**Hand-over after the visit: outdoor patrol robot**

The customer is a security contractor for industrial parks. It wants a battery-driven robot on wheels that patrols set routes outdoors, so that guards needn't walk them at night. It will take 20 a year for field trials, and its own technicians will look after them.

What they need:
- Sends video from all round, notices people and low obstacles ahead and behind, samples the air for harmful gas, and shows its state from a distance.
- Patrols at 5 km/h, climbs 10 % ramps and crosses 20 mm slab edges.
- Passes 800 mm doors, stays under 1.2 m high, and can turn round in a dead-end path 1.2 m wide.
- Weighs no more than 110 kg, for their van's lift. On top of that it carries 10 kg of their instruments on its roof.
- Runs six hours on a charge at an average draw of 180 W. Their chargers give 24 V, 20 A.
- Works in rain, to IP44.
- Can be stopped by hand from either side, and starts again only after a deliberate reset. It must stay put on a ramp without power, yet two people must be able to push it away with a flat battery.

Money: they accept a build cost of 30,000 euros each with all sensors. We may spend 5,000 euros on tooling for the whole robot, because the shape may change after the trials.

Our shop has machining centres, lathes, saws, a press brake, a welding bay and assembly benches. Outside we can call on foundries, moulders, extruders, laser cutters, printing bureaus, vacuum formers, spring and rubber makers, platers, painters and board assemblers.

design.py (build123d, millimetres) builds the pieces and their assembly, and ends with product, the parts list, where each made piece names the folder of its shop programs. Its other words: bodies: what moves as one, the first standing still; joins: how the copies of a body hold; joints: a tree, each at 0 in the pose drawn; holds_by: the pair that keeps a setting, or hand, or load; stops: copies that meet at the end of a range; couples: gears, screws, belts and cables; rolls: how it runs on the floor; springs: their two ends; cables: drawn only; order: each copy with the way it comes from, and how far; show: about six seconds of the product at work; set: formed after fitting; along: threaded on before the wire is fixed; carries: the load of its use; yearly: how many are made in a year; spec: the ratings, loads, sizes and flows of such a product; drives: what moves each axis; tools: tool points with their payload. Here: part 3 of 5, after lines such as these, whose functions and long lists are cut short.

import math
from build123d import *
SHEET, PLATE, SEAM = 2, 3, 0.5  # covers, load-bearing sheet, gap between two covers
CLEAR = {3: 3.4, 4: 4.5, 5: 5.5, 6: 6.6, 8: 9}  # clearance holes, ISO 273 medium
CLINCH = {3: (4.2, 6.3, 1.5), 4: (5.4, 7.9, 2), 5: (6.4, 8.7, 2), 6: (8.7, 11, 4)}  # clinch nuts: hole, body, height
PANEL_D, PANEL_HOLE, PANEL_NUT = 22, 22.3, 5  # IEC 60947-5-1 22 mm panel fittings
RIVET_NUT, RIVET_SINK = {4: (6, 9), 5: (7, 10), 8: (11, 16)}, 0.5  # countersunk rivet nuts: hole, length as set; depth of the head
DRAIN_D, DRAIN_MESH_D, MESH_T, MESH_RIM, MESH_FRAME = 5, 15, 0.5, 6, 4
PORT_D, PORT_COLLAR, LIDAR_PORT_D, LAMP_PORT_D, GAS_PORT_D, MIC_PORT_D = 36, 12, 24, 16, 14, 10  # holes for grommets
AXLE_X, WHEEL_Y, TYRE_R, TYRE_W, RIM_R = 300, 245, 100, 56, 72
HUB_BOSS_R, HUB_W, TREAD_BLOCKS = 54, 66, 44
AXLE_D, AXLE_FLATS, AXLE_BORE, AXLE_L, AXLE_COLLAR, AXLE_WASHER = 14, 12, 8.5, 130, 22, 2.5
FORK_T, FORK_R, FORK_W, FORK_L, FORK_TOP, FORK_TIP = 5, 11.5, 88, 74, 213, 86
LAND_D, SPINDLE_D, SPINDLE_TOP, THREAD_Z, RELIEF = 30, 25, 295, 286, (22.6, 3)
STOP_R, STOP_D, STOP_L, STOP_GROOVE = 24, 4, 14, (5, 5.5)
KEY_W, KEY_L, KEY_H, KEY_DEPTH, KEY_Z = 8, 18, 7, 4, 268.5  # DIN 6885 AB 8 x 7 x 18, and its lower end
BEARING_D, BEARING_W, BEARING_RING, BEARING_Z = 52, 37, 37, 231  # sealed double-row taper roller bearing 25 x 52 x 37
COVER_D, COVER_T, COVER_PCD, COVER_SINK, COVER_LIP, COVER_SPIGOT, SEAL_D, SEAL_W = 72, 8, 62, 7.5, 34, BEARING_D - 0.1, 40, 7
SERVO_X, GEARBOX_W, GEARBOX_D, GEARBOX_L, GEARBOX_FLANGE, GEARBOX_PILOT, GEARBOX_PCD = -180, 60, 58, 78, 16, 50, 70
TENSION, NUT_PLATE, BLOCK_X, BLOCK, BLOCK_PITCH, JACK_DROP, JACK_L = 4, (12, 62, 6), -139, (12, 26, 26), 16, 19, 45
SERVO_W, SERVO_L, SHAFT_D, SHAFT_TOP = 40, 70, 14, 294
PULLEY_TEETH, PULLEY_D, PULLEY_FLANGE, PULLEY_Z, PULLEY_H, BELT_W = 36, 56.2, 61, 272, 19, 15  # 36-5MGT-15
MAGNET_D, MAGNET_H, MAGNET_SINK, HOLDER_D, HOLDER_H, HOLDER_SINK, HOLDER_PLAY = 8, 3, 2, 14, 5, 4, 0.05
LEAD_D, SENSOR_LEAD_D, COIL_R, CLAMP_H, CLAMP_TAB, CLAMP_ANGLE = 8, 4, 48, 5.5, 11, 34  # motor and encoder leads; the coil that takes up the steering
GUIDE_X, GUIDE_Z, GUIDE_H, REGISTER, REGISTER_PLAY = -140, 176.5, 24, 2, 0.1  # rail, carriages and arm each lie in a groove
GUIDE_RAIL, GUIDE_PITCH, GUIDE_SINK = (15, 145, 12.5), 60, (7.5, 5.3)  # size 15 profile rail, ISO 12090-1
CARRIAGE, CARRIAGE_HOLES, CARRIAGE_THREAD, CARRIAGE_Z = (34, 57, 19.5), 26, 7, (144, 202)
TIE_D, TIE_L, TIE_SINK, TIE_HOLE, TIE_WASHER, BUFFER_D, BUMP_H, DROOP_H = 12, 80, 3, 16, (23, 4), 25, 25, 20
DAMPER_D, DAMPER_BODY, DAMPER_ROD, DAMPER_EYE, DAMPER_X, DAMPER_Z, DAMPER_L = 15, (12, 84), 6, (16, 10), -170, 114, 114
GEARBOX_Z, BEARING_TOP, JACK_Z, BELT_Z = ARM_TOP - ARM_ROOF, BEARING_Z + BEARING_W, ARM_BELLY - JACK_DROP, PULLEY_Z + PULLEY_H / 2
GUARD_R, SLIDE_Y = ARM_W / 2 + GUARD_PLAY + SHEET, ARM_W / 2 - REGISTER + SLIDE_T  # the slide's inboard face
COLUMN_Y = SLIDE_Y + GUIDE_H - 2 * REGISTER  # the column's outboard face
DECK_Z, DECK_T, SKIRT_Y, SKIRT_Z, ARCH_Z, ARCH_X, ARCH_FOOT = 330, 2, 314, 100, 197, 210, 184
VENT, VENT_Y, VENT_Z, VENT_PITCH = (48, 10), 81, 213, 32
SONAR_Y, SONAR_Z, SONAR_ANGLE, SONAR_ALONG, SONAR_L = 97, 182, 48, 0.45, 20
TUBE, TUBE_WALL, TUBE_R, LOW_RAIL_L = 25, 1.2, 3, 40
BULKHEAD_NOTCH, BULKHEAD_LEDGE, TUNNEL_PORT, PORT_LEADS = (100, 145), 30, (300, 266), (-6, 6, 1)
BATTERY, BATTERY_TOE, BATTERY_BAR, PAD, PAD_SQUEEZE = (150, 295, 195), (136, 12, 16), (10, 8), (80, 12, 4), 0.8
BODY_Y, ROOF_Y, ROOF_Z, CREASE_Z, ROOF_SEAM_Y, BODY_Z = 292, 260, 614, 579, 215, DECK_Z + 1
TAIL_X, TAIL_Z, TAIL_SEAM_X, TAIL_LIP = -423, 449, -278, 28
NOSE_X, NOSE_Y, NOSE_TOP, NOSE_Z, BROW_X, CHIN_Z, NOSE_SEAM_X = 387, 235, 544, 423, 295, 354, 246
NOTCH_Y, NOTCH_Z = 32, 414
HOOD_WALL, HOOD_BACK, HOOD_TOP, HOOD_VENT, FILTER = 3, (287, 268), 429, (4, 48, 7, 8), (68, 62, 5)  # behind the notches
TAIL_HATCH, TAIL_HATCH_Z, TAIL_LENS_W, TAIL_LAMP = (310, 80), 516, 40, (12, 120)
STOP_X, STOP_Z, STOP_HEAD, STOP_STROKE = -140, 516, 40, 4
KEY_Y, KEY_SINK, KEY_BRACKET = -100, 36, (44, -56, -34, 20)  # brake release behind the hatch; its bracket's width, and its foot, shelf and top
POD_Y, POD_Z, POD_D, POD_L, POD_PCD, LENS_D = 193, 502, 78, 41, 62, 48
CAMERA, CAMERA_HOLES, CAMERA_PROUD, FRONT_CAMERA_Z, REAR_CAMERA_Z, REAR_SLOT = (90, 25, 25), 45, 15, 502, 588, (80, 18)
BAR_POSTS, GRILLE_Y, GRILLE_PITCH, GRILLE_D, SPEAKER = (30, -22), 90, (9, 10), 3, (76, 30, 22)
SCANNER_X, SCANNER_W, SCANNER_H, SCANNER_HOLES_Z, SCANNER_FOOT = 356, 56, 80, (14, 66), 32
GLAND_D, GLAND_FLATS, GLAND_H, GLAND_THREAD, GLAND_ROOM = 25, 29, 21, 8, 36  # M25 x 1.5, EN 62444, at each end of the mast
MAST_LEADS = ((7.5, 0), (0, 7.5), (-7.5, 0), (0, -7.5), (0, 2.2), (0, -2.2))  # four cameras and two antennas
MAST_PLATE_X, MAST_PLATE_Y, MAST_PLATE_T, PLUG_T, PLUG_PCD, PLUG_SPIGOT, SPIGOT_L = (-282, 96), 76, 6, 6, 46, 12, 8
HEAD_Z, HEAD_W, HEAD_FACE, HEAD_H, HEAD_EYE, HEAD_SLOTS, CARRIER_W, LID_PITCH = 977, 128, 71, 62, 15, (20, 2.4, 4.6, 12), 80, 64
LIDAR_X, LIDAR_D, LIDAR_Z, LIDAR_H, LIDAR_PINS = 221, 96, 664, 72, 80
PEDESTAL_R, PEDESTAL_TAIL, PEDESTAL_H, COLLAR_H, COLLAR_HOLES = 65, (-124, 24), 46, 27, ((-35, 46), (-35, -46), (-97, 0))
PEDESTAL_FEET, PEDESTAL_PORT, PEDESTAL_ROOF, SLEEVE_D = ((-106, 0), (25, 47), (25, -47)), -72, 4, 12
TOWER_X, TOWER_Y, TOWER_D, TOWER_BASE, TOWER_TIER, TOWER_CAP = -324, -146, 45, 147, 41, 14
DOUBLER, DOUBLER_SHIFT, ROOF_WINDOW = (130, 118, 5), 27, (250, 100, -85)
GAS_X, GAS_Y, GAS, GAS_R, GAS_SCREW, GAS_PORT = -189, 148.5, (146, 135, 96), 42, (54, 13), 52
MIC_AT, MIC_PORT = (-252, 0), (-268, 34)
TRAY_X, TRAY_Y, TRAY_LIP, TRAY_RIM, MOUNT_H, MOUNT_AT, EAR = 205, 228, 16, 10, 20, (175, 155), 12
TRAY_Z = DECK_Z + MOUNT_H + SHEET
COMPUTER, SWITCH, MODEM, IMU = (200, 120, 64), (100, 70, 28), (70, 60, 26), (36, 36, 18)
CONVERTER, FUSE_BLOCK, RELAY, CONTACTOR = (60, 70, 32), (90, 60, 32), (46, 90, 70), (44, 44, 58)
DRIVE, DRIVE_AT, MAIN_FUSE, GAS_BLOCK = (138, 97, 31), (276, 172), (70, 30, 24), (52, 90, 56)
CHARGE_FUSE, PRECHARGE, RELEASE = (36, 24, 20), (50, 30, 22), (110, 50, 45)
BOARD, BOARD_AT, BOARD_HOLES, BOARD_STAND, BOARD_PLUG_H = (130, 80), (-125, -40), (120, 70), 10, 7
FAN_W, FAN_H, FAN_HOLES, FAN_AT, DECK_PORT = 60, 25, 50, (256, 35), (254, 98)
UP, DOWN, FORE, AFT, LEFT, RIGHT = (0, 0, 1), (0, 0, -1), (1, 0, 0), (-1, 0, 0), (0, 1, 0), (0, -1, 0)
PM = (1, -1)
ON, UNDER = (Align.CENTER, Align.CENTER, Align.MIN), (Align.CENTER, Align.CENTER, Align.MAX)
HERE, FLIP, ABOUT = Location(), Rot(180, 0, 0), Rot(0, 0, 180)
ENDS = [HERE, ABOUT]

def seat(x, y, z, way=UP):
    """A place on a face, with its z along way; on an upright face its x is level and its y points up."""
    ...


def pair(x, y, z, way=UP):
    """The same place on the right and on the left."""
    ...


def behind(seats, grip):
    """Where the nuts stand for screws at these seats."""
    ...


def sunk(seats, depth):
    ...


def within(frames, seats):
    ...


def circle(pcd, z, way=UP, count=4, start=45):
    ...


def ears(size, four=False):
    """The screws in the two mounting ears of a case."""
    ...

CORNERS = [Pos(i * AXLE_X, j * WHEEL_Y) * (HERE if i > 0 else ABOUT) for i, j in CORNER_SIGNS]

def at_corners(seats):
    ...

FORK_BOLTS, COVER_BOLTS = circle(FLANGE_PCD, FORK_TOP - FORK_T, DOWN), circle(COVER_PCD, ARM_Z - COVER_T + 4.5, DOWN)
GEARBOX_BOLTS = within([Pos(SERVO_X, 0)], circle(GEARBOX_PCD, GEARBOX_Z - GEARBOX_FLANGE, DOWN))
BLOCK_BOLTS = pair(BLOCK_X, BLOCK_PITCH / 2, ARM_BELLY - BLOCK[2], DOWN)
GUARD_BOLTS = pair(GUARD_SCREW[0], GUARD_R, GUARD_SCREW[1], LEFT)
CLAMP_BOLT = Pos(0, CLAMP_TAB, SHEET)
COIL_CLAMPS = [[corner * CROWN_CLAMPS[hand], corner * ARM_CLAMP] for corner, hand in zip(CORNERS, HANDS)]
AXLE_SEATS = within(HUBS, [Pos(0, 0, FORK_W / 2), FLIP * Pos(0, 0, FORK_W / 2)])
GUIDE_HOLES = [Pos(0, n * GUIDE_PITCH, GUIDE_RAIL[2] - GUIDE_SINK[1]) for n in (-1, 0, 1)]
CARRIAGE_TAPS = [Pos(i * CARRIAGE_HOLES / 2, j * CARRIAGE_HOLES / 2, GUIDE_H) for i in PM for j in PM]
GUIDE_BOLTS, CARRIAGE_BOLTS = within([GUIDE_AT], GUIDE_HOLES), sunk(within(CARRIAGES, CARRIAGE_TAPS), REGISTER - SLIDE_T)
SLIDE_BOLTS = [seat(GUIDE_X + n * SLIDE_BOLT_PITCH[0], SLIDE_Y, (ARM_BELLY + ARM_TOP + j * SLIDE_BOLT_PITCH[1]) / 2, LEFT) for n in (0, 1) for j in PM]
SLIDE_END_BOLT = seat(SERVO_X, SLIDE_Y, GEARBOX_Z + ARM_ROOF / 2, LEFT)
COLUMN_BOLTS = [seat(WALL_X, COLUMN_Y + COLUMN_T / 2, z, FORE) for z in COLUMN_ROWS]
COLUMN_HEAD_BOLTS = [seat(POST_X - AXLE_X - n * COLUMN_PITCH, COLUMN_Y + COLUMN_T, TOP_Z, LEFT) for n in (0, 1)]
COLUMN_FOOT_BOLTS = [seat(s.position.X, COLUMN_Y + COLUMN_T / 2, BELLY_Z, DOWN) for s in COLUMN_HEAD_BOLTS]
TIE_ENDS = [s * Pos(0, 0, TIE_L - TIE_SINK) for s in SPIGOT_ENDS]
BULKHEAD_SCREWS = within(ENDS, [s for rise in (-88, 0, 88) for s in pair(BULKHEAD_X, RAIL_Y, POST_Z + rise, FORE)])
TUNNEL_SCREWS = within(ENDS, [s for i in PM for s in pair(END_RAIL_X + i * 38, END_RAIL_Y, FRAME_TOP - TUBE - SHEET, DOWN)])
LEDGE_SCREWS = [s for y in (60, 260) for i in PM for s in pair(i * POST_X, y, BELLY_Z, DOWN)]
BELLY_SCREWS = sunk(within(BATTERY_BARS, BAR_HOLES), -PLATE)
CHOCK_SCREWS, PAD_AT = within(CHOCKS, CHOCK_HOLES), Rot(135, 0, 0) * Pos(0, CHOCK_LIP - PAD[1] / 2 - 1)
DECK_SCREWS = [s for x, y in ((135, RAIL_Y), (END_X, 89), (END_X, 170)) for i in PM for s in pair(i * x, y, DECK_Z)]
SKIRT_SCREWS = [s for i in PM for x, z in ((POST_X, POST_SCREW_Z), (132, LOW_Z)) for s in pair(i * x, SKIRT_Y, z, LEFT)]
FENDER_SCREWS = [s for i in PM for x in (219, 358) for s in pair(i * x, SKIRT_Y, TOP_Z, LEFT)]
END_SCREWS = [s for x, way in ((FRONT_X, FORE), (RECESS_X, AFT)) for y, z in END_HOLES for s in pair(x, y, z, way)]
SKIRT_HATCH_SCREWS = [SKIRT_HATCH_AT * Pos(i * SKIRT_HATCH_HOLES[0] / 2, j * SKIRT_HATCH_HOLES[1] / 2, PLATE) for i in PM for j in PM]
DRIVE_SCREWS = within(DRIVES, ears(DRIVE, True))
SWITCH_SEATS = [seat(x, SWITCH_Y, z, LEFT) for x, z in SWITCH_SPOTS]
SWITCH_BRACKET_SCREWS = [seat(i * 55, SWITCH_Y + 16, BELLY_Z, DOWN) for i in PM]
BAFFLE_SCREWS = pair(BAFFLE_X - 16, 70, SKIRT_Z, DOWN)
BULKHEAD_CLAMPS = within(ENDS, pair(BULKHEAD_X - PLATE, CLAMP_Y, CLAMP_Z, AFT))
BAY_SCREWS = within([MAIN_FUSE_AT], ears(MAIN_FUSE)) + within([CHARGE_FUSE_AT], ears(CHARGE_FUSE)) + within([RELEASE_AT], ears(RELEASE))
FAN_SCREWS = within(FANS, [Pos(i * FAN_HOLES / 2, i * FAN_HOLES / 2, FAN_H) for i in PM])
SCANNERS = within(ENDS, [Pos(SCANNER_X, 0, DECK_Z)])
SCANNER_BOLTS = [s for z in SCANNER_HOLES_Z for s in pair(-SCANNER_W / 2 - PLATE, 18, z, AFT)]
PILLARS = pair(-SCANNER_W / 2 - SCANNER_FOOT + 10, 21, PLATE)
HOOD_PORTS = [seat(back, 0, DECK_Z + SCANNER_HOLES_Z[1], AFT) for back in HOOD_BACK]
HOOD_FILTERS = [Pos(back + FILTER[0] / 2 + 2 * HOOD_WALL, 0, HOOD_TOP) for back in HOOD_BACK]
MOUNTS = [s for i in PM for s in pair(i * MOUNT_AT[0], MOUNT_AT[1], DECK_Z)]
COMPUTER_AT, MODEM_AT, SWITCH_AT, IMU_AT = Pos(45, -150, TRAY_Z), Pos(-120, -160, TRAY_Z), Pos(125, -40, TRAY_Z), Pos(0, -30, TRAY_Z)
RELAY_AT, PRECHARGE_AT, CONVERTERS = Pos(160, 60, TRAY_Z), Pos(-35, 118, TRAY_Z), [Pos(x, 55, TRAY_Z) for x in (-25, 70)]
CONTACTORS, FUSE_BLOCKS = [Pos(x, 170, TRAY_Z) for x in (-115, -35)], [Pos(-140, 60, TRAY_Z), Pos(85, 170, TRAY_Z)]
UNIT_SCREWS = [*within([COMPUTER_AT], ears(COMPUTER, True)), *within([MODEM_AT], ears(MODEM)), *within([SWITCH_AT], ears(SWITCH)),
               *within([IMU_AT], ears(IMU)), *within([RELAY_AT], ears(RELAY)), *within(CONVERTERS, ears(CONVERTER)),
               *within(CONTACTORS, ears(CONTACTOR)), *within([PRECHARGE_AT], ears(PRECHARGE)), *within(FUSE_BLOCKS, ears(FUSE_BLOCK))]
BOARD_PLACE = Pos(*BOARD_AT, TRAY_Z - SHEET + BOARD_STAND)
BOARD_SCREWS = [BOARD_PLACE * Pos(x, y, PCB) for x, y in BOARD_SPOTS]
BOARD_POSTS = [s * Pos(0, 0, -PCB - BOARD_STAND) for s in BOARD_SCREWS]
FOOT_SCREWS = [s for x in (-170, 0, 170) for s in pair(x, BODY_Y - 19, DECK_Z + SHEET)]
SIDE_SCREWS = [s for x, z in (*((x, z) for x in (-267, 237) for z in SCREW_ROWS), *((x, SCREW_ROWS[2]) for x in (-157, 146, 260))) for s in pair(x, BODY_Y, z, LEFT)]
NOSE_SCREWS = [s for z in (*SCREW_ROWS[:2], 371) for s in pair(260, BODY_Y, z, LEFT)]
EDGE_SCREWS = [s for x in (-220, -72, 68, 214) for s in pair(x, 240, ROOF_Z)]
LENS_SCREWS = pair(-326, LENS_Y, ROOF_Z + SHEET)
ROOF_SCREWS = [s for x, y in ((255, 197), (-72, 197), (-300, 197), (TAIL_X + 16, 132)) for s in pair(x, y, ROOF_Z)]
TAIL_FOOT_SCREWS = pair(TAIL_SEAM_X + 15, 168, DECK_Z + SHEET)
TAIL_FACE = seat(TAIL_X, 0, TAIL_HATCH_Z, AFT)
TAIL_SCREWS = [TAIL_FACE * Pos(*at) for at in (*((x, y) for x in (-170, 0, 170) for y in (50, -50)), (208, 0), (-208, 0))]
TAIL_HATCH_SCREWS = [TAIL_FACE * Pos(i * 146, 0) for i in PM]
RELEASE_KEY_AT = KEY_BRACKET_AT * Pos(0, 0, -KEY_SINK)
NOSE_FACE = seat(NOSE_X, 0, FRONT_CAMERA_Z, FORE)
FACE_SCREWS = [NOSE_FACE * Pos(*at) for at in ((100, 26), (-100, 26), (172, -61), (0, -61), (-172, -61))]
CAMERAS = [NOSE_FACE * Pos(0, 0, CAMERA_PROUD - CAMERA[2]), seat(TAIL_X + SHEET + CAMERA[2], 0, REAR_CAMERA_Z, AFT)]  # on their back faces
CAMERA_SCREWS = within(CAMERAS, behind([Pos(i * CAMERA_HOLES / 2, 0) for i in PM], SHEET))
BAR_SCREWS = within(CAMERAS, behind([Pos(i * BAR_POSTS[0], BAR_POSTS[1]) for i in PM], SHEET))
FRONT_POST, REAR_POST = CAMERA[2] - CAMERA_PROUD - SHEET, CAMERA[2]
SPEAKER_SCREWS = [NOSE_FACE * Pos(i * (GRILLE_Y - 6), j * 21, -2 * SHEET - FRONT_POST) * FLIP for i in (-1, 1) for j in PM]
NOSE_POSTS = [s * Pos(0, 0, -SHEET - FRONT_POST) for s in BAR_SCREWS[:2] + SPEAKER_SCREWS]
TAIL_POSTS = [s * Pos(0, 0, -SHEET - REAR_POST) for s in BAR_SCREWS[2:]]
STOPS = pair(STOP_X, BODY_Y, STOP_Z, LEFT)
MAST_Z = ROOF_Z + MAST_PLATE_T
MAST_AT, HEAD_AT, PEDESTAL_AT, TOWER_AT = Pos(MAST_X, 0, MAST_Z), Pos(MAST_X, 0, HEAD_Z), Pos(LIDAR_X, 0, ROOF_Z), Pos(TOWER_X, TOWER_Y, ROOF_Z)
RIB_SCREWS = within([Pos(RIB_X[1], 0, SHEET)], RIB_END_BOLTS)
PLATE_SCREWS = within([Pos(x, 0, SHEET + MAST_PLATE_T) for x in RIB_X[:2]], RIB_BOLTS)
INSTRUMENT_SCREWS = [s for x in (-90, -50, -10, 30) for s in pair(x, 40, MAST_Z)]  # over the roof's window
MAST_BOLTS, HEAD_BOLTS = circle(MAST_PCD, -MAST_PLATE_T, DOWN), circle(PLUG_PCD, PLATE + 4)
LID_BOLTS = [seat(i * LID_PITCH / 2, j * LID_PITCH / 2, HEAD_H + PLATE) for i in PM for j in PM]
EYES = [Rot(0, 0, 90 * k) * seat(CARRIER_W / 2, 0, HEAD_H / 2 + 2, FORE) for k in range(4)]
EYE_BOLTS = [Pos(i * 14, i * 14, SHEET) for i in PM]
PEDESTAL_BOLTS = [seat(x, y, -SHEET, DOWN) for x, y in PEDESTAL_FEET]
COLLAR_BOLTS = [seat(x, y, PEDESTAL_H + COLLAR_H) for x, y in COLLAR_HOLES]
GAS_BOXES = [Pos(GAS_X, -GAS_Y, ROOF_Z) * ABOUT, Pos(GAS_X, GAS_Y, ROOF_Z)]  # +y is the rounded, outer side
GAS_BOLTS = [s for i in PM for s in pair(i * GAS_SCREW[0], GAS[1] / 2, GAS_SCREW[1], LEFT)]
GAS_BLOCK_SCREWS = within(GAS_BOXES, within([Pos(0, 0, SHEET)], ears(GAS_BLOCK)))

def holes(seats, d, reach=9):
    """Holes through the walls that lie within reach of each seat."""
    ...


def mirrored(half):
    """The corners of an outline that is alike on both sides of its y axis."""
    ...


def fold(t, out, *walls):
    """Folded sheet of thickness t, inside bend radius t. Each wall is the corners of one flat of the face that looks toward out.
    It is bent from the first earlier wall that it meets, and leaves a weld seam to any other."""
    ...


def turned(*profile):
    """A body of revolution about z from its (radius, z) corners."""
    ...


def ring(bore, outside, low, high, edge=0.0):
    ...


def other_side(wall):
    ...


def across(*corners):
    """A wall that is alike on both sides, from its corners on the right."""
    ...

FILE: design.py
def make_tray():
    low = TRAY_Z - SHEET
    lip = [(TRAY_X, TRAY_Y, low), (-TRAY_X, TRAY_Y, low), (-TRAY_X, TRAY_Y, low + TRAY_LIP), (TRAY_X, TRAY_Y, low + TRAY_LIP)]
    with BuildPart() as tray:
        add(fold(SHEET, DOWN, across(*lip[:2]), lip, other_side(lip)))
        with BuildSketch(Plane.XY.offset(TRAY_Z)):  # windows, which let the air reach the underside of the larger units
            for places, size in (([COMPUTER_AT], COMPUTER), ([SWITCH_AT], SWITCH), ([MODEM_AT], MODEM), ([BOARD_PLACE], BOARD_HOLES), (CONVERTERS, CONVERTER), (FUSE_BLOCKS, FUSE_BLOCK)):
                with Locations(*[(p.position.X, p.position.Y) for p in places]):
                    RectangleRounded(size[0] - 2 * TRAY_RIM, size[1] - 2 * TRAY_RIM, 8)
        extrude(amount=-SHEET, mode=Mode.SUBTRACT)
        holes(MOUNTS, CLEAR[6], MOUNT_H + 9)
        holes(UNIT_SCREWS, CLINCH[4][0])
        holes(BOARD_POSTS, CLINCH[3][0])
    return tray.part


def make_scanner_bracket():
    x, y = -SCANNER_W / 2, SCANNER_W / 2
    with BuildPart() as bracket:
        add(fold(PLATE, FORE, across((x, y, SCANNER_H), (x, y, 0)), across((x, y, 0), (x - SCANNER_FOOT, y, 0))))
        holes(SCANNER_BOLTS, CLEAR[3])
        holes(PILLARS, CLEAR[4])
        holes([seat(x, 0, SCANNER_HOLES_Z[1], AFT)], 14)
    return bracket.part


def scanner_hood(n, rim):
    """Shuts the body behind a scanner's notch. rim: the inside of the skin, from the deck up. The fans' air leaves by the slots in its roof."""
    back, (width, length, count, pitch) = HOOD_BACK[n], HOOD_VENT
    with BuildPart() as hood:
        with BuildSketch(Plane.XZ):
            Polygon((back, HOOD_TOP), (back, DECK_Z), *rim, align=None)
        extrude(amount=NOTCH_Y + HOOD_WALL, both=True)
        with Locations((back + HOOD_WALL, 0, HOOD_TOP - HOOD_WALL)):
            Box(SCANNER_X, 2 * NOTCH_Y, SCANNER_X, align=(Align.MIN, Align.CENTER, Align.MAX), mode=Mode.SUBTRACT)
        with Locations((back, 0, DECK_Z)):  # its foot, bonded to the deck
            Box(SCANNER_X - SCANNER_W / 2 - SCANNER_FOOT - SEAM - back, 2 * (NOTCH_Y - SEAM), SHEET, align=(Align.MIN, Align.CENTER, Align.MIN))
        with BuildSketch(Plane(HOOD_FILTERS[n])), GridLocations(pitch, 0, count, 1):
            SlotOverall(length, width, rotation=90)
        extrude(amount=-HOOD_WALL, mode=Mode.SUBTRACT)
        holes([HOOD_PORTS[n]], LAMP_PORT_D)
    return hood.part


def behind_slope(low, high, at_z):
    """The point at this height on the inner face of a skin that slopes from low to high, each an (x, z)."""
    run, rise = high[0] - low[0], high[1] - low[1]
    return low[0] + (run * (at_z - low[1]) - SHEET * math.hypot(run, rise)) / rise, at_z


def make_front_hood():
    slope, apron, face = ((BROW_X, CHIN_Z), (NOSE_X, NOSE_Z)), BROW_X - SHEET, NOSE_X - SHEET
    return scanner_hood(0, [(apron, DECK_Z), (apron, CHIN_Z + 2), behind_slope(*slope, CHIN_Z + 4), behind_slope(*slope, NOSE_Z - 1), (face - 1, NOSE_Z + 2), (face, NOSE_Z + 4),
                            (face, HOOD_TOP)])

def make_rear_hood():
    slope = (-TAIL_SEAM_X, DECK_Z), (-TAIL_X, TAIL_Z)
    return scanner_hood(1, [behind_slope(*slope, DECK_Z), behind_slope(*slope, HOOD_TOP)])


def make_vent_filter():
    with BuildPart() as pad:
        with BuildSketch():
            RectangleRounded(*FILTER[:2], 4)
        extrude(amount=FILTER[2])
    return pad.part


def make_camera_gasket():
    """Bonded behind the nose plate; it grips the front camera all round."""
    with BuildPart() as gasket:
        with BuildSketch(Plane.XY.offset(-2 * SHEET)):
            SlotOverall(CAMERA[0] + 11, CAMERA[1] + 11)
            SlotOverall(CAMERA[0] - 0.6, CAMERA[1] - 0.6, mode=Mode.SUBTRACT)
        extrude(amount=-SHEET)
    return gasket.part


def make_nose_plate():
    """Lies behind the nose's face and carries camera and loudspeakers."""
    with BuildPart() as plate:
        with BuildSketch(Plane.XY.offset(-SHEET)):
            with Locations((0, -18)):
                RectangleRounded(280, 104, 5)
            with Locations((0, FACE_SCREWS[-1].position.Z - FRONT_CAMERA_Z)):
                RectangleRounded(364, 18, 5)
            SlotOverall(CAMERA[0] + 3, CAMERA[1] + 3, mode=Mode.SUBTRACT)
            with GridLocations(2 * GRILLE_Y + 2, 0, 2, 1):
                RectangleRounded(SPEAKER[0], SPEAKER[1] - 4, 3, mode=Mode.SUBTRACT)
        extrude(amount=-SHEET)
        holes(within([NOSE_FACE.inverse()], FACE_SCREWS), CLINCH[4][0])
        holes(within([NOSE_FACE.inverse()], NOSE_POSTS), CLINCH[3][0])
    return plate.part


def make_hatch_frame():
    """Lies behind the tail's face and carries its hatch and camera."""
    with BuildPart() as frame:
        with BuildSketch(Plane.XY.offset(-SHEET)):
            RectangleRounded(434, 118, 5)
            RectangleRounded(TAIL_HATCH[0] - 40, TAIL_HATCH[1] - 16, 8, mode=Mode.SUBTRACT)
        extrude(amount=-SHEET)
        holes(within([TAIL_FACE.inverse()], TAIL_SCREWS + TAIL_HATCH_SCREWS), CLINCH[4][0])
        holes(within([TAIL_FACE.inverse()], TAIL_POSTS), CLINCH[3][0])
    return frame.part


def make_key_bracket():
    """Stands on the hatch frame, and holds the brake release's key behind the tail hatch."""
    w, foot, shelf, top = KEY_BRACKET
    line = lambda y, z: [(w / 2, y, z), (-w / 2, y, z)]
    steps = [line(foot, -2 * SHEET), line(shelf, -2 * SHEET), line(shelf, -KEY_SINK), line(top, -KEY_SINK)]
    with BuildPart() as bracket:
        add(fold(SHEET, UP, *[a + b[::-1] for a, b in zip(steps, steps[1:])]))
        holes([Pos(0, 0, -KEY_SINK)], PANEL_HOLE)
    return bracket.part


def make_camera_bar():
    with BuildPart() as bar:
        with BuildSketch():
            with Locations((0, -9)):
                RectangleRounded(2 * BAR_POSTS[0] + 14, 40, 4)
            Circle(6, mode=Mode.SUBTRACT)
        extrude(amount=-SHEET)
        holes(within([CAMERAS[0].inverse()], CAMERA_SCREWS + BAR_SCREWS), CLEAR[3])
    return bar.part


# ---------------------------------------------------------------- standard parts
def screw(d, length, head, key):
    """head: the (radius, z) corners of its head, from the shank outward and up."""
    with BuildPart() as part:
        add(turned((0, -length), (0.39 * d, -length), (d / 2, 0.12 * d - length), *head, (0, head[-1][1])))
        with BuildSketch(Plane.XY.offset(head[-1][1])):
            RegularPolygon(key / 2, 6, major_radius=False)
        extrude(amount=-0.3 * d, mode=Mode.SUBTRACT)
    return part.part


def make_button_screw(d, length):
    """ISO 7380."""
    r, h, key = {3: (2.85, 1.65, 2), 4: (3.8, 2.2, 2.5), 5: (4.75, 2.75, 3), 6: (5.25, 3.3, 4)}[d]
    return screw(d, length, [(d / 2, 0), (r, 0), (r, 0.15 * h), (0.85 * r, 0.55 * h), (0.6 * key, h)], key)


def make_cap_screw(d, length):
    """ISO 4762."""
    r, key = {4: (3.5, 3), 5: (4.25, 4), 6: (5, 5), 8: (6.5, 6)}[d]
    return screw(d, length, [(d / 2, 0), (r, 0), (r, 0.9 * d), (0.9 * r, d)], key)


def make_sunk_screw(d, length):
    """ISO 10642."""
    return screw(d, length, [(d / 2, -0.62 * d), (1.12 * d, 0)], {3: 2, 6: 4}[d])


def make_set_screw():
    return screw(5, 8, [(2.5, 0)], 2.5)


def make_tapping_screw(d, length):
    return turned((0, -length), (0.1 * d, -length), (d / 2, 0.8 * d - length), (d / 2, 0), (0.95 * d, 0), (0.95 * d, 0.48 * d), (0.62 * d, 0.83 * d), (0, 0.83 * d))


def make_captive_screw():
    """Button head M4 x 8, waisted to 3 under its head."""
    return screw(4, 8, [(2, -3.8), (1.5, -3.3), (1.5, 0), (3.8, 0), (3.8, 0.3), (3.2, 1.2), (1.5, 2.2)], 2.5)


def make_jack_screw():
    """ISO 4017 M6."""
    with BuildPart() as jack:
        add(hex_nut(6, 10, 4))
        add(turned((0, -JACK_L), (2.4, -JACK_L), (3, 0.6 - JACK_L), (3, 4), (0, 4)))
    return jack.part


def hex_nut(d, flats, height):
    with BuildPart() as nut:
        with BuildSketch():
            RegularPolygon(flats / 2, 6, major_radius=False)
        extrude(amount=height)
        add(turned((d / 2, 0), (flats / 2, 0), (0.6 * flats, 0.08 * flats), (0.6 * flats, height - 0.08 * flats), (flats / 2, height), (d / 2, height)), mode=Mode.INTERSECT)
    return nut.part


def nylon_nut(d, flats, height):
    """ISO 7040."""
    with BuildPart() as nut:
        add(hex_nut(d, flats, height))
        add(turned((d / 2, height), (0.47 * flats, height), (0.4 * flats, height + 0.3 * d), (d / 2, height + 0.3 * d)))
    return nut.part


def make_axle_nut():
    return nylon_nut(AXLE_D, 21, 12.8)


def make_panel_nut():
    return hex_nut(PANEL_D, 26, PANEL_NUT)


def make_axle_washer():
    return ring(15, 28, 0, AXLE_WASHER)


def make_tie_washer():
    return ring(8.4, TIE_WASHER[0], 0, TIE_WASHER[1])


def make_tie_sleeve():
    return ring(8.4, TIE_D, -TIE_L, 0)


def make_clinch_nut(d):
    hole, body, height = CLINCH[d]
    return turned((d / 2, -0.9), (hole / 2, -0.9), (hole / 2, 0), (body / 2, 0), (body / 2, height), (d / 2, height))


def make_rivet_nut(d):
    """As set: its head lies flush, and its shank has bulged behind the tube's wall."""
    hole, length = RIVET_NUT[d]
    r, bore, bulge = hole / 2, d / 2 + 0.3, -TUBE_WALL - 1.5
    return turned((bore, 0), (r + RIVET_SINK, 0), (r, -RIVET_SINK), (r, -TUBE_WALL), (r + 1, -TUBE_WALL), (r + 1, bulge), (r, bulge), (r, -length),
                  (d / 2, -length), (d / 2, bulge), (bore, bulge))


def make_standoff(length):
    return ring(3, CLINCH[3][0], 0, length)


def make_insert(d, length):
    return ring(d, d + 1, -length, 0)


def make_pillar():
    with BuildPart() as pillar:
        with BuildSketch():
            RegularPolygon(3.5, 6, major_radius=False)
        extrude(amount=20)
        Cylinder(2, 8, align=UNDER)
    return pillar.part


def make_sleeve():
    return ring(6.4, SLEEVE_D, 0, LIDAR_Z - ROOF_Z - PEDESTAL_H + PEDESTAL_ROOF)


def make_lidar_washer():
    return ring(6.4, 18, 0, 1.6)


def make_grommet(hole, t, cable=0):
    """Slit to its bore, and stretched round a cable of this diameter."""
    neck, bore = hole / 2, cable / 2 + 0.05 if cable else 0
    return turned((bore, 1.5), (neck + 2, 1.5), (neck + 2, 0), (neck, 0), (neck, -t), (neck + 1.2, -t), (neck, -t - 2), (bore, -t - 2))


def make_deck_grommet(leads):
    """Slit to each hole, and tight on each lead; its collar stands above any water on the deck."""
    with BuildPart() as grommet:
        add(make_grommet(PORT_D, DECK_T))
        Cylinder(PORT_D / 2 - 1, PORT_COLLAR, align=ON)
        for d, x, y in leads:
            holes([Pos(x, y)], d + 0.1, PORT_COLLAR)
    return grommet.part


def make_mast_gland():
    """Its O-ring seals on z = 0, and its cap nut squeezes a slit insert onto six leads."""
    with BuildPart() as gland:
        with BuildSketch():
            RegularPolygon(GLAND_FLATS / 2, 6, major_radius=False)
        extrude(amount=4)
        with BuildSketch(Plane.XY.offset(8)):
            RegularPolygon(GLAND_FLATS / 2, 6, major_radius=False)
        extrude(amount=9)
        add(turned((10, -GLAND_THREAD), (GLAND_D / 2, -GLAND_THREAD), (GLAND_D / 2, 8), (14, 8), (14, GLAND_H - 4), (11, GLAND_H), (0, GLAND_H), (0, 8), (10, 8)))
        holes([HERE], 20, 8)
        holes([Pos(x, y, GLAND_H) for x, y in MAST_LEADS], 3.1, GLAND_H)
    return gland.part


def make_vent_mesh():  # its weave is left undrawn
    window = (VENT[0], 2 * VENT_PITCH + VENT[1])
    with BuildPart() as mesh:
        Box(*(side + 2 * MESH_RIM for side in window), MESH_FRAME, align=ON)
        Box(*window, MESH_FRAME - MESH_T, align=ON, mode=Mode.SUBTRACT)
    return mesh.part


def make_drain_mesh():  # its weave is left undrawn
    with BuildPart() as mesh:
        Cylinder(DRAIN_MESH_D / 2, MESH_T, align=ON)
    return mesh.part


def make_tunnel_grommet():
    """Slit; grips a wheel's lead, its steering encoder's and an ultrasonic sensor's."""
    with BuildPart() as grommet:
        add(make_grommet(PORT_D, SHEET))
        for at, d in zip(PORT_LEADS, (LEAD_D, SENSOR_LEAD_D, 3)):
            holes([Pos(at, at)], d + 0.1)
    return grommet.part


def make_cable_clamp():
    """The lead runs along x, and is laid in after the clamp is screwed down."""
    with BuildPart() as clamp:
        with BuildSketch(Plane.YZ):
            Rectangle(CLAMP_TAB + 4, SHEET, align=(Align.MIN, Align.MIN))
            with Locations((0, CLAMP_H)):
                Circle(CLAMP_H - 0.1)
                Circle(LEAD_D / 2 + 0.3, mode=Mode.SUBTRACT)
        extrude(amount=4, both=True)
        holes([CLAMP_BOLT], CLEAR[4])
    return clamp.part


def make_buffer(height):
    return ring(TIE_D - 0.4, BUFFER_D, 0, height)


def make_tray_mount():
    with BuildPart() as mount:
        Cylinder(10, MOUNT_H, align=ON)
        Cylinder(3, 8, align=UNDER)
        holes([Pos(0, 0, MOUNT_H)], 6, 8)
    return mount.part


# ---------------------------------------------------------------- bought parts of a corner
def make_inner_ring():
    return ring(SPINDLE_D, BEARING_RING, 0, BEARING_W)


def make_outer_ring():
    return ring(BEARING_RING + 0.2, BEARING_D, 0, BEARING_W)


def make_shaft_seal():
    land, r = LAND_D / 2, SEAL_D / 2
    return turned((r, 0), (r, SEAL_W), (r - 1.5, SEAL_W), (r - 1.5, 1.5), (land + 2, 1.5), (land + 2, 6), (land, 6), (land, 5), (land + 0.8, 0))


def make_stop_dowel():
    r = STOP_D / 2 + 0.005  # m6
    return turned((0, 0), (r - 0.4, 0), (r, 0.4), (r, STOP_L - 0.4), (r - 0.4, STOP_L), (0, STOP_L))


def make_key():
    with BuildPart() as key:
        with BuildSketch():
            with Locations((0, KEY_W / 2)):
                Circle(KEY_W / 2)
                Rectangle(KEY_W, KEY_L - KEY_W / 2, align=(Align.CENTER, Align.MIN))
        extrude(amount=KEY_H)
    return key.part


def make_locknut():
    with BuildPart() as nut:
        add(turned((SPINDLE_D / 2, 0), (16, 0), (19, 1.7), (19, 7), (SPINDLE_D / 2, 7)))
        with PolarLocations(19, 4):
            Box(4, 5, 20, mode=Mode.SUBTRACT)
    return nut.part


def pulley(bore, key, key_top):
    with BuildPart() as wheel:
        with BuildSketch():
            Circle(PULLEY_D / 2)
            with PolarLocations(PULLEY_D / 2 - 0.6, PULLEY_TEETH):
                Circle(1.55, mode=Mode.SUBTRACT)
        extrude(amount=PULLEY_H)
        if bore == SHAFT_D:  # only this one has flanges, so the belt slides on over the other
            with Locations((0, 0, 0), (0, 0, PULLEY_H - 1.5)):
                Cylinder(PULLEY_FLANGE / 2, 1.5, align=ON)
        else:  # a hub that bears on the bearing's inner ring, and a recess for the locknut
            add(turned((0, 0), (0, BEARING_TOP - PULLEY_Z), (BEARING_RING / 2 - 0.5, BEARING_TOP - PULLEY_Z), (BEARING_RING / 2 + 3, 0)))
            holes([Pos(0, 0, PULLEY_H)], 42, PULLEY_Z + PULLEY_H - THREAD_Z - 1)
        Hole(bore / 2 + 0.01)
        Box(key_top + 0.2, key, 3 * PULLEY_H, align=(Align.MIN, Align.CENTER, Align.CENTER), mode=Mode.SUBTRACT)
    return wheel.part


def make_spindle_pulley():
    return pulley(SPINDLE_D, KEY_W, SPINDLE_D / 2 - KEY_DEPTH + KEY_H)


def make_servo_pulley():
    with BuildPart() as wheel:
        add(pulley(SHAFT_D, 5, SHAFT_D / 2 + 2))
        holes([seat(0, PULLEY_D / 2, PULLEY_H / 2, LEFT)], 5, PULLEY_D / 2 - 2)
    return wheel.part


def make_belt():  # its teeth are left undrawn
    with BuildPart() as belt:
        with BuildSketch(), Locations((SERVO_X / 2, 0)):
            SlotCenterToCenter(-SERVO_X, PULLEY_D + 3.4)
            SlotCenterToCenter(-SERVO_X, PULLEY_D, mode=Mode.SUBTRACT)
        extrude(amount=BELT_W / 2, both=True)
    return belt.part


def make_magnet():
    with BuildPart() as magnet:
        Cylinder(MAGNET_D / 2, MAGNET_H, align=ON)
    return magnet.part


def rail_section(play=0):
    """Waisted between its ball tracks."""
    w, h = GUIDE_RAIL[0] / 2 + play, GUIDE_RAIL[2] + play
    with BuildSketch(Plane.XZ) as section:
        Polygon(*mirrored([(w, 0), (w, 4), (w - 2, 6), (w - 2, 7.5), (w, 9.5), (w, h)]), align=None)
    return section.sketch


def make_guide_rail():
    with BuildPart() as rail:
        extrude(rail_section(), GUIDE_RAIL[1] / 2, both=True)
        with Locations(*sunk(GUIDE_HOLES, -GUIDE_SINK[1])):
            CounterBoreHole(CLEAR[4] / 2, GUIDE_SINK[0] / 2, GUIDE_SINK[1])
    return rail.part


def make_guide_carriage():
    with BuildPart() as carriage:
        with Locations((0, 0, GUIDE_H)):
            Box(*CARRIAGE, align=UNDER)
        extrude(rail_section(0.05), CARRIAGE[1], both=True, mode=Mode.SUBTRACT)
        holes(CARRIAGE_TAPS, 4, CARRIAGE_THREAD)
    return carriage.part


def damper_eye(z):
    """Bushed with rubber on a steel sleeve, which its screw clamps."""
    with BuildPart() as eye:
        with Locations(seat(0, 0, z, LEFT)):
            Cylinder(DAMPER_EYE[0] / 2, DAMPER_EYE[1])
            Cylinder(5, COLUMN_Y - SLIDE_Y)
            Hole(3.1)
    return eye.part


def make_damper():
    (low, top), r, bore = DAMPER_BODY, DAMPER_D / 2, DAMPER_ROD / 2 + 0.05
    with BuildPart() as damper:
        add(turned((0, 6), (4, 6), (4, low), (r - 1, low), (r, low + 1), (r, top - 1), (r - 1, top), (bore, top), (bore, top - 50), (0, top - 50)))
        add(damper_eye(0))
    return damper.part


def make_damper_rod():
    with BuildPart() as rod:
        with Locations((0, 0, DAMPER_L - 6)):
            Cylinder(DAMPER_ROD / 2, 58, align=UNDER)
        add(damper_eye(DAMPER_L))
    return rod.part


SERVO_SOCKET = (SERVO_W / 2 + 8, 0, -GEARBOX_L - 20)


def make_servo():
    with BuildPart() as servo:
        with BuildSketch():
            Rectangle(GEARBOX_W, GEARBOX_W)
            Circle(GEARBOX_PCD / 2 + 5, mode=Mode.INTERSECT)
        extrude(amount=-GEARBOX_FLANGE)
        Cylinder(GEARBOX_D / 2, GEARBOX_L, align=UNDER)
        Cylinder(GEARBOX_PILOT / 2, 3, align=ON)
        with BuildSketch(Plane.XY.offset(-GEARBOX_L)):
            RectangleRounded(SERVO_W, SERVO_W, 5)
        extrude(amount=-SERVO_L)
        with Locations(seat(*SERVO_SOCKET, FORE)):
            Box(20, 14, 10, align=UNDER)
        holes([HERE], SHAFT_D + 0.1, 24)
        holes(circle(GEARBOX_PCD, 0), CLEAR[5], GEARBOX_FLANGE + 1)
    return servo.part


def make_servo_shaft():
    with BuildPart() as shaft:
        add(turned((0, -23.9), (SHAFT_D / 2, -23.9), (SHAFT_D / 2, SHAFT_TOP - GEARBOX_Z - 0.5), (SHAFT_D / 2 - 0.5, SHAFT_TOP - GEARBOX_Z), (0, SHAFT_TOP - GEARBOX_Z)))
        with BuildSketch(Plane(seat(4, 0, BELT_Z - GEARBOX_Z, FORE))):
            SlotOverall(20, 5, rotation=90)
        extrude(amount=5)
    return shaft.part


def both_faces(*half):
    return [*half, *[(r, -z) for r, z in half[::-1]]]


def make_hub_stator():
    """Axle, inner bearing rings, wound stator and brake of the hub motor."""
    inner = FORK_W / 2 - FORK_T
    with BuildPart() as stator:
        add(turned(*both_faces((0, AXLE_L / 2), (AXLE_D / 2 - 1, AXLE_L / 2), (AXLE_D / 2, AXLE_L / 2 - 1), (AXLE_D / 2, inner), (AXLE_COLLAR / 2, inner),
                               (AXLE_COLLAR / 2, HUB_W / 2 + 1), (7.5, HUB_W / 2 + 1), (7.5, 31), (10.2, 31), (10.2, 20), (26, 20), (26, 12), (12, 12), (12, 2), (42, 2), (42, 14), (46, 14))))
        with PolarLocations(44, 27):
            Box(16, 7.5, 28, align=(Align.MIN, Align.CENTER, Align.CENTER))
        with Locations(*[(i * (AXLE_FLATS / 2 + 5), 0, j * (inner + 15)) for i in PM for j in PM]):
            Box(10, 20, 30, mode=Mode.SUBTRACT)
        holes([Pos(0, 0, AXLE_L / 2)], AXLE_BORE, 3)  # the lead is potted in here
        holes([Pos(0, 0, -AXLE_L / 2)], AXLE_BORE, 12)
    return stator.part


def make_hub_shell():
    """Rim with its magnets, side covers and outer bearing rings."""
    side = HUB_W / 2
    with BuildPart() as shell:
        add(turned(*both_faces((7.6, side), (HUB_BOSS_R - 3, side), (HUB_BOSS_R, side - 3), (HUB_BOSS_R + 1, 25), (RIM_R + 3, 25), (RIM_R + 3, 23), (RIM_R, 22))))
        add(turned(*both_faces((0, 31.1), (10.3, 31.1), (10.3, 22), (18, 22), (18, 29), (HUB_BOSS_R - 4, 29), (HUB_BOSS_R - 2, 21), (60.7, 21))), mode=Mode.SUBTRACT)
        with PolarLocations(RIM_R - 6, 6):
            Cylinder(3, 53)
    return shell.part


def make_tyre():
    bead, shoulder = (RIM_R + 3, 23), (TYRE_R - 9, TYRE_W / 2 - 5)
    with BuildPart() as tyre:
        with BuildSketch(Plane.XZ):
            with BuildLine():
                Polyline(bead, (RIM_R, 22), (RIM_R, -22), (bead[0], -bead[1]))
                for j in PM:
                    ThreePointArc((bead[0], j * bead[1]), (RIM_R + 10, j * TYRE_W / 2), (shoulder[0], j * shoulder[1]))
                ThreePointArc(shoulder, (TYRE_R, 0), (shoulder[0], -shoulder[1]))
            make_face()
            with Locations((TYRE_R, 6), (TYRE_R, -6)):
                Rectangle(6, 2, mode=Mode.SUBTRACT)
        revolve(axis=Axis.Z)
        with PolarLocations(TYRE_R - 2, TREAD_BLOCKS), Locations(Pos(0, 0, 20) * Rot(0, -42, 0), Pos(0, 0, -20) * Rot(0, 42, 0)):
            Box(13, 4, 26, mode=Mode.SUBTRACT)
    return tyre.part


# ---------------------------------------------------------------- bought electrics
def cased(size, sockets, fins=0, four=False):
    """A case with two mounting ears, cooling fins, and sockets on its top at (x, y)."""
    length, width, height = size
    with BuildPart() as case:
        with BuildSketch():
            RectangleRounded(length, width, 3)
        extrude(amount=height)
        if fins:
            with Locations((0, 0, height)), GridLocations(length / (fins + 1), 0, fins, 1):
                Box(length / (fins + 1) / 2, width - 40, 12, mode=Mode.SUBTRACT)
        with BuildSketch():
            RectangleRounded(length + 2 * EAR, width - 6, 3)
        extrude(amount=SHEET)
        with Locations(*[(x, y, height) for x, y in sockets]):
            Box(11, 11, SOCKET_H, align=ON)
        holes(ears(size, four), CLEAR[4])
    return case.part


def row(count, y, pitch=14):
    return [((k - (count - 1) / 2) * pitch, y) for k in range(count)]


SOCKET_H = 6
SOCKETS = {COMPUTER: row(9, 50, 20) + row(9, -50, 20), SWITCH: row(6, -26, 15), MODEM: row(2, 20, 20) + [(-20, -20)], IMU: row(1, 0), CONVERTER: row(3, 25, 20),
           RELAY: row(3, 35, 15) + row(3, -35, 15) + [(15, 12), (15, -12)], FUSE_BLOCK: row(6, -20, 15) + row(4, 20, 22), CONTACTOR: [(-12, 10), (12, 10), (0, -13)],
           DRIVE: row(6, 40, 22), MAIN_FUSE: row(2, 0, 50), CHARGE_FUSE: row(2, 0, 20), PRECHARGE: row(2, 8, 24) + row(2, -8, 24), RELEASE: row(4, 0, 24),
           GAS_BLOCK: [(0, 36)], BOARD: row(8, 33, 13) + row(9, -33, 12)}


def make_computer():
    return cased(COMPUTER, SOCKETS[COMPUTER], 18, True)


def make_network_switch():
    return cased(SWITCH, SOCKETS[SWITCH])


def make_modem():
    return cased(MODEM, SOCKETS[MODEM])


def make_inertial_sensor():
    return cased(IMU, SOCKETS[IMU])


def make_converter():
    return cased(CONVERTER, SOCKETS[CONVERTER], 6)


def make_safety_relay():
    return cased(RELAY, SOCKETS[RELAY])


def make_fuse_block():
    with BuildPart() as block:
        add(cased(FUSE_BLOCK, SOCKETS[FUSE_BLOCK]))
        with Locations(*[(x, y, FUSE_BLOCK[2]) for x, y in row(6, 0, 15)]):
            Box(5, 19, 10, align=ON)
    return block.part


def make_contactor():
    return cased(CONTACTOR, SOCKETS[CONTACTOR])


def make_drive():
    return cased(DRIVE, SOCKETS[DRIVE], 10, True)


def make_main_fuse():
    return cased(MAIN_FUSE, SOCKETS[MAIN_FUSE])


def make_charge_fuse():
    return cased(CHARGE_FUSE, SOCKETS[CHARGE_FUSE])


def make_precharge_unit():
    return cased(PRECHARGE, SOCKETS[PRECHARGE])


def make_release_unit():
    return cased(RELEASE, SOCKETS[RELEASE])


def make_gas_block():
    with BuildPart() as block:
        add(cased(GAS_BLOCK, SOCKETS[GAS_BLOCK]))
        with Locations((0, -8, GAS_BLOCK[2])), GridLocations(24, 26, 2, 2):
            Cylinder(10, 14, align=ON)
    return block.part


BATTERY_POLES = [seat(x, BATTERY[1] / 2 + 10, 160, LEFT) for x in (2, -55, 58, 30)]  # keyed plugs: plus, minus, charge inlet and gauge, above the switch bracket


def make_battery():
    """With a sloping toe at each end for the hold-down, and a handle at the end that comes out first."""
    (width, reach, rise), end = BATTERY_TOE, BATTERY[1] / 2
    with BuildPart() as battery:
        with BuildSketch():
            RectangleRounded(*BATTERY[:2], 6)
        extrude(amount=BATTERY[2])
        with BuildSketch(Plane.YZ):
            Polygon(*mirrored([(end + reach, 0), (end + reach, rise - reach), (end, rise)]), align=None)
        extrude(amount=width / 2, both=True)
        with BuildSketch(Plane.XY.offset(140)), Locations((0, -end)):
            RectangleRounded(100, 70, 14)
            RectangleRounded(84, 54, 6, mode=Mode.SUBTRACT)
        extrude(amount=18)
        with Locations(*BATTERY_POLES):
            Cylinder(9, 10, align=UNDER)
    return battery.part


def make_isolator():
    """z = 0 bears on the back of its bracket."""
    with BuildPart() as isolator:
        Box(44, 44, 36, align=UNDER)
        Cylinder(PANEL_D / 2, 14, align=ON)
        with Locations((0, 12, -36), (0, -12, -36)):
            Cylinder(6, 10, align=UNDER)
        holes([Pos(0, 0, 14)], 12.1, 12)
    return isolator.part


def make_isolator_key():
    with BuildPart() as key:
        with Locations((0, 0, 2)):
            Cylinder(6, 14, align=ON)
        with Locations((0, 0, 15)):
            Box(6, 20, 15, align=ON)
    return key.part


def make_charge_socket():
    return turned((0, -24), (8, -24), (8, -12), (PANEL_D / 2, -12), (PANEL_D / 2, 0), (14, 0), (14, 3), (10, 3), (10, 14), (8, 14), (8, 4), (0, 4))


def make_socket_cap():
    return turned((0, 14), (10, 14), (10, 4), (12, 4), (12, 15), (14, 15), (14, 18), (0, 18))


SWITCH_L, RESET_STROKE = 30, 3


def make_panel_switch():
    return turned((0, -SWITCH_L), (10, -SWITCH_L), (10, -12), (PANEL_D / 2, -12), (PANEL_D / 2, 0), (14, 0), (14, 6), (13, 7), (6.05, 7), (6.05, -6), (0, -6))


def make_reset_button():
    return turned((0, RESET_STROKE - 6), (6, RESET_STROKE - 6), (6, 7 + RESET_STROKE), (10, 7 + RESET_STROKE), (10, 13), (0, 14))


def make_release_key():
    with BuildPart() as key:
        with Locations((0, 0, -6)):
            Cylinder(6, 14, align=ON)
        with Locations((0, 0, 8)):
            Box(3, 20, 18, align=ON)
    return key.part


def make_sonar():
    return turned((0, -SONAR_L), (PANEL_D / 2, -SONAR_L), (PANEL_D / 2, 0), (12.5, 0), (11.5, 2.5), (8, 2.5), (8, 2), (0, 2))


def make_stop_body():
    return turned((0, -40), (10, -40), (10, -14), (PANEL_D / 2, -14), (PANEL_D / 2, 0), (18, 0), (18, 4), (15, 5), (15, 9), (8.05, 9), (8.05, -10), (0, -10))


def make_stop_head():
    r, low = STOP_HEAD / 2, 9 + STOP_STROKE
    with BuildPart() as head:
        add(turned((0, -4), (8, -4), (8, low), (r - 1, low), (r, low + 17), (0, low + 20)))
        fillet(head.edges().filter_by(GeomType.CIRCLE).sort_by(SortBy.RADIUS)[-1], 3)
    return head.part


def make_fan():
    with BuildPart() as fan:
        with BuildSketch():
            RectangleRounded(FAN_W, FAN_W, 4)
            Circle(FAN_W / 2 - 2, mode=Mode.SUBTRACT)
            Circle(13)
            with GridLocations(FAN_HOLES, FAN_HOLES, 2, 2):
                Circle(CLEAR[4] / 2, mode=Mode.SUBTRACT)
        extrude(amount=FAN_H)
        with Locations((0, 0, FAN_H / 2)), PolarLocations(20.3, 7):
            Box(16.6, 12, 1, rotation=(50, 0, 0))
    return fan.part


def make_scanner():
    """Hangs head down: cap, window, and the case on top."""
    with BuildPart() as scanner:
        for low, high in ((1, 23), (51, SCANNER_H + 1)):
            with BuildSketch(Plane.XY.offset(low)):
                RectangleRounded(SCANNER_W, SCANNER_W, 4)
            extrude(amount=high - low)
        add(turned((0, 23), (23, 23), (25, 51), (0, 51)))
        with Locations((-SCANNER_W / 2, 0, 23)):
            Box(14, 44, 28, align=(Align.MIN, Align.CENTER, Align.MIN))
        holes(SCANNER_BOLTS, 3, PLATE + 6)
        holes([seat(SCANNER_W / 2, -12, SCANNER_H - 10, FORE)], 4, 0.5)  # status lamp
    return scanner.part


def make_depth_camera():
    with BuildPart() as camera:
        with BuildSketch():
            SlotOverall(*CAMERA[:2])
        extrude(amount=CAMERA[2])
        with BuildSketch(Plane.XY.offset(CAMERA[2])):
            SlotOverall(CAMERA[0] - 3, CAMERA[1] - 3)
        extrude(amount=-2, mode=Mode.SUBTRACT)
        holes([Pos(i * CAMERA_HOLES / 2, 0) for i in PM], 3, 5)
    return camera.part


def make_camera_glass():
    with BuildPart() as glass:
        with BuildSketch(Plane.XY.offset(CAMERA[2])):
            SlotOverall(CAMERA[0] - 3, CAMERA[1] - 3)
        extrude(amount=-2)
        holes([Pos(x, 0, CAMERA[2]) for x in (-30, -15, 4, 26)], 9, 0.5)
    return glass.part


def make_speaker():
    with BuildPart() as speaker:
        with BuildSketch():
            RectangleRounded(*SPEAKER[:2], 4)
        extrude(amount=SPEAKER[2])
        with BuildSketch(Plane.XY.offset(FRONT_POST - SHEET)), GridLocations(12, 42, 2, 2):
            Rectangle(12, 13)
        extrude(amount=SHEET)
        with Locations((0, 0, FRONT_POST)), GridLocations(12, 42, 2, 2):
            Hole(CLEAR[3] / 2)
    return speaker.part


def make_headlamp():
    r, top = LENS_D / 2 - 3.05, POD_L - PLATE
    return turned((0, 16), (r - 4, 16), (r, 22), (r, top - 7), (r + 3, top - 7), (r + 3, top - 5), (r, top - 5), (r, top), (r - 2, top), (4, 24), (0, 24))


def make_tail_lamp():
    with BuildPart() as lamp:
        Box(*TAIL_LAMP, 6, align=UNDER)
    return lamp.part


def make_lidar():
    """Base and lid, with the core between them."""
    r = LIDAR_D / 2
    with BuildPart() as lidar:
        add(turned((0, 0), (r, 0), (r, 20), (r - 3, 20), (r - 3, LIDAR_H - 5), (r, LIDAR_H - 5), (r, LIDAR_H - 2), (r - 3, LIDAR_H), (0, LIDAR_H)))
        holes([HERE], 6, 10)
        holes([Pos(i * LIDAR_PINS / 2, 0) for i in PM], 4.1, 5)
    return lidar.part


def make_lidar_window():
    return ring(LIDAR_D - 6, LIDAR_D, 20, LIDAR_H - 5)


def make_tower_base():
    r = TOWER_D / 2
    return turned((0, -14), (PANEL_D / 2, -14), (PANEL_D / 2, 0), (r, 0), (r, TOWER_BASE), (r - 3, TOWER_BASE), (r - 3, TOWER_BASE + 3 * TOWER_TIER),
                  (r, TOWER_BASE + 3 * TOWER_TIER), (r, TOWER_BASE + 3 * TOWER_TIER + TOWER_CAP - 2), (r - 2, TOWER_BASE + 3 * TOWER_TIER + TOWER_CAP),
                  (0, TOWER_BASE + 3 * TOWER_TIER + TOWER_CAP))


def make_tower_lens():
    return ring(TOWER_D - 6, TOWER_D, 0, TOWER_TIER, 0.5)


def make_mast_camera():
    with BuildPart() as camera:
        Box(36, 36, SHEET, align=ON)
        Box(20, 20, 10, align=ON)
        Cylinder(HEAD_EYE / 2 + 1, (HEAD_W - CARRIER_W) / 2 - SHEET - 0.3, align=ON)
        holes(EYE_BOLTS, CLEAR[3])
    return camera.part


def make_antenna():
    with BuildPart() as antenna:
        with BuildSketch():
            RectangleRounded(42, 42, 5)
        extrude(amount=12)
        chamfer(antenna.edges().group_by(Axis.Z)[-1], 3)
    return antenna.part


def make_microphone():
    with BuildPart() as microphone:
        with BuildSketch(Plane.XZ) as side:
            Polygon((-10, 0), (28, 0), (28, 22), (10, 60), (-26, 60), (-26, 44), align=None)
            fillet(side.vertices().filter_by_position(Axis.Y, 1, 100), 5)
        extrude(amount=15, both=True)
    return microphone.part


# ---------------------------------------------------------------- fasteners, by kind
def half(places, x=0, y=0):
    """Those at one end (x = 1 or -1) or on one side (y = 1 or -1)."""
    return [p for p in places if p.position.X * x >= 0 and p.position.Y * y >= 0]


DECK_NUTS = behind(FOOT_SCREWS + TAIL_FOOT_SCREWS, SHEET + DECK_T) + behind(within(SCANNERS, PILLARS), PLATE + DECK_T) + behind(FAN_SCREWS, FAN_H + DECK_T)

END_NUTS, SKIRT_HATCH_NUTS = behind(END_SCREWS, 2 * SHEET), behind(SKIRT_HATCH_SCREWS, SHEET + PLATE)
CHOCK_NUTS, BAY_NUTS = behind(CHOCK_SCREWS, 2 * PLATE), behind(BAY_SCREWS, SHEET + PLATE)
CLAMP_SCREWS, COIL_SCREWS = within(BULKHEAD_CLAMPS, [CLAMP_BOLT]), [within(clamps, [CLAMP_BOLT]) for clamps in COIL_CLAMPS]
LEDGE_NUTS, SWITCH_BRACKET_NUTS, MOUNT_NUTS, CLAMP_NUTS = behind(LEDGE_SCREWS, 2 * PLATE), behind(SWITCH_BRACKET_SCREWS, 2 * PLATE), behind(MOUNTS, DECK_T), behind(CLAMP_SCREWS, SHEET + PLATE)
DRIVE_NUTS, BAFFLE_NUTS, TRAY_NUTS, TAIL_NUTS, NOSE_NUTS, HATCH_NUTS, GAS_NUTS = (behind(seats, 2 * SHEET) for seats in (
    DRIVE_SCREWS, BAFFLE_SCREWS, UNIT_SCREWS, ROOF_SCREWS[-2:], FACE_SCREWS, TAIL_SCREWS + TAIL_HATCH_SCREWS, within(GAS_BOXES, GAS_BOLTS)))
FRAME_NUTS = behind(SIDE_SCREWS + NOSE_SCREWS + EDGE_SCREWS + ROOF_SCREWS[:-2], 2 * SHEET) + behind(LENS_SCREWS, 3 * SHEET)
RIB_NUTS, RIB_END_NUTS, ROOF_NUTS = behind(PLATE_SCREWS, MAST_PLATE_T + 2 * SHEET), behind(RIB_SCREWS, 2 * SHEET), behind(GAS_BLOCK_SCREWS, 3 * SHEET)
STOP_NUTS, TOWER_NUT = behind(STOPS, SHEET), behind([TOWER_AT], SHEET + DOUBLER[2])
SWITCH_NUTS, KEY_NUT = [SWITCH_SEATS[0], *behind(SWITCH_SEATS[1:], PLATE)], behind([RELEASE_KEY_AT], SHEET)
TIE_SCREWS = sunk(TIE_ENDS, -TIE_WASHER[1])
TRAY_SCREWS, AXLE_NUTS = [s * Pos(0, 0, MOUNT_H + SHEET) for s in MOUNTS], [s * Pos(0, 0, AXLE_WASHER) for s in AXLE_SEATS]
LIDAR_WASHER = [PEDESTAL_AT * seat(0, 0, PEDESTAL_H - PEDESTAL_ROOF, DOWN)]
LIDAR_SCREW, LIDAR_SLEEVE = [LIDAR_WASHER[0] * Pos(0, 0, 1.6)], behind(LIDAR_WASHER, 0)
LIDAR_PORTS = [PEDESTAL_AT * Pos(PEDESTAL_PORT, 0, z) for z in (0, PEDESTAL_H + SHEET)]
GAS_PORTS, MIC_GROMMET = pair(GAS_X + GAS_PORT, GAS_Y, ROOF_Z + SHEET), [Pos(*MIC_PORT, MAST_Z)]
SCANNER_PORTS, VENT_FILTERS = ([end * place for end, place in zip(ENDS, places)] for places in (HOOD_PORTS, HOOD_FILTERS))
PEDESTAL_INSERTS = within([PEDESTAL_AT], [s * Pos(0, 0, -SHEET) for s in PEDESTAL_BOLTS] + [s * Pos(0, 0, -COLLAR_H) for s in COLLAR_BOLTS])
LID_INSERTS, MAST_CAMERAS = [HEAD_AT * s * Pos(0, 0, -PLATE) for s in LID_BOLTS], within([HEAD_AT], EYES)

FASTENERS = {  # screws in metal threads, but for the hatches' and the chocks', and the spindles' locknuts get medium thread locker
    "Black screw M4x8": END_SCREWS + SKIRT_HATCH_SCREWS,
    "Black screw M4x12": DECK_SCREWS[:4] + SKIRT_SCREWS + FENDER_SCREWS,
    "Black cap screw M4x12": DECK_SCREWS[4:],
    "Screw M4x8": SIDE_SCREWS + NOSE_SCREWS + EDGE_SCREWS + LENS_SCREWS + TAIL_SCREWS + FACE_SCREWS + within(GAS_BOXES, GAS_BOLTS) + FOOT_SCREWS + TAIL_FOOT_SCREWS
    + DRIVE_SCREWS + SWITCH_BRACKET_SCREWS + BAFFLE_SCREWS + BAY_SCREWS + UNIT_SCREWS + GAS_BLOCK_SCREWS + CLAMP_SCREWS + sum(COIL_SCREWS, []),
    "Captive screw": TAIL_HATCH_SCREWS,
    "Sealing screw": INSTRUMENT_SCREWS,
    "Screw M3x6": CAMERA_SCREWS + BAR_SCREWS + SPEAKER_SCREWS + BOARD_SCREWS,
    "Screw M3x8": within(SCANNERS, SCANNER_BOLTS),
    "Screw M4x10": within([PEDESTAL_AT], PEDESTAL_BOLTS) + at_corners(GUARD_BOLTS),
    "Screw M5x8": LEDGE_SCREWS + CHOCK_SCREWS,
    "Screw M5x12": BULKHEAD_SCREWS + TUNNEL_SCREWS + BELLY_SCREWS + PLATE_SCREWS + at_corners(COLUMN_BOLTS),
    "Screw M5x16": at_corners(COLUMN_FOOT_BOLTS),
    "Screw M6x8": TRAY_SCREWS,
    "Screw M6x12": within(CORNERS, FORK_BOLTS),
    "Screw M6x16": LIDAR_SCREW,
    "Cap screw M4x8": ROOF_SCREWS + RIB_SCREWS,
    "Cap screw M4x12": within(CORNERS, COVER_BOLTS),
    "Cap screw M4x16": within([HEAD_AT], HEAD_BOLTS) + at_corners(GUIDE_BOLTS + CARRIAGE_BOLTS),
    "Cap screw M4x30": FAN_SCREWS,
    "Cap screw M4x35": within([PEDESTAL_AT], COLLAR_BOLTS) + within(CORNERS, BLOCK_BOLTS),
    "Cap screw M5x20": at_corners([SLIDE_END_BOLT] + COLUMN_HEAD_BOLTS),
    "Cap screw M5x25": within(CORNERS, GEARBOX_BOLTS),
    "Cap screw M6x20": at_corners(SLIDE_BOLTS),
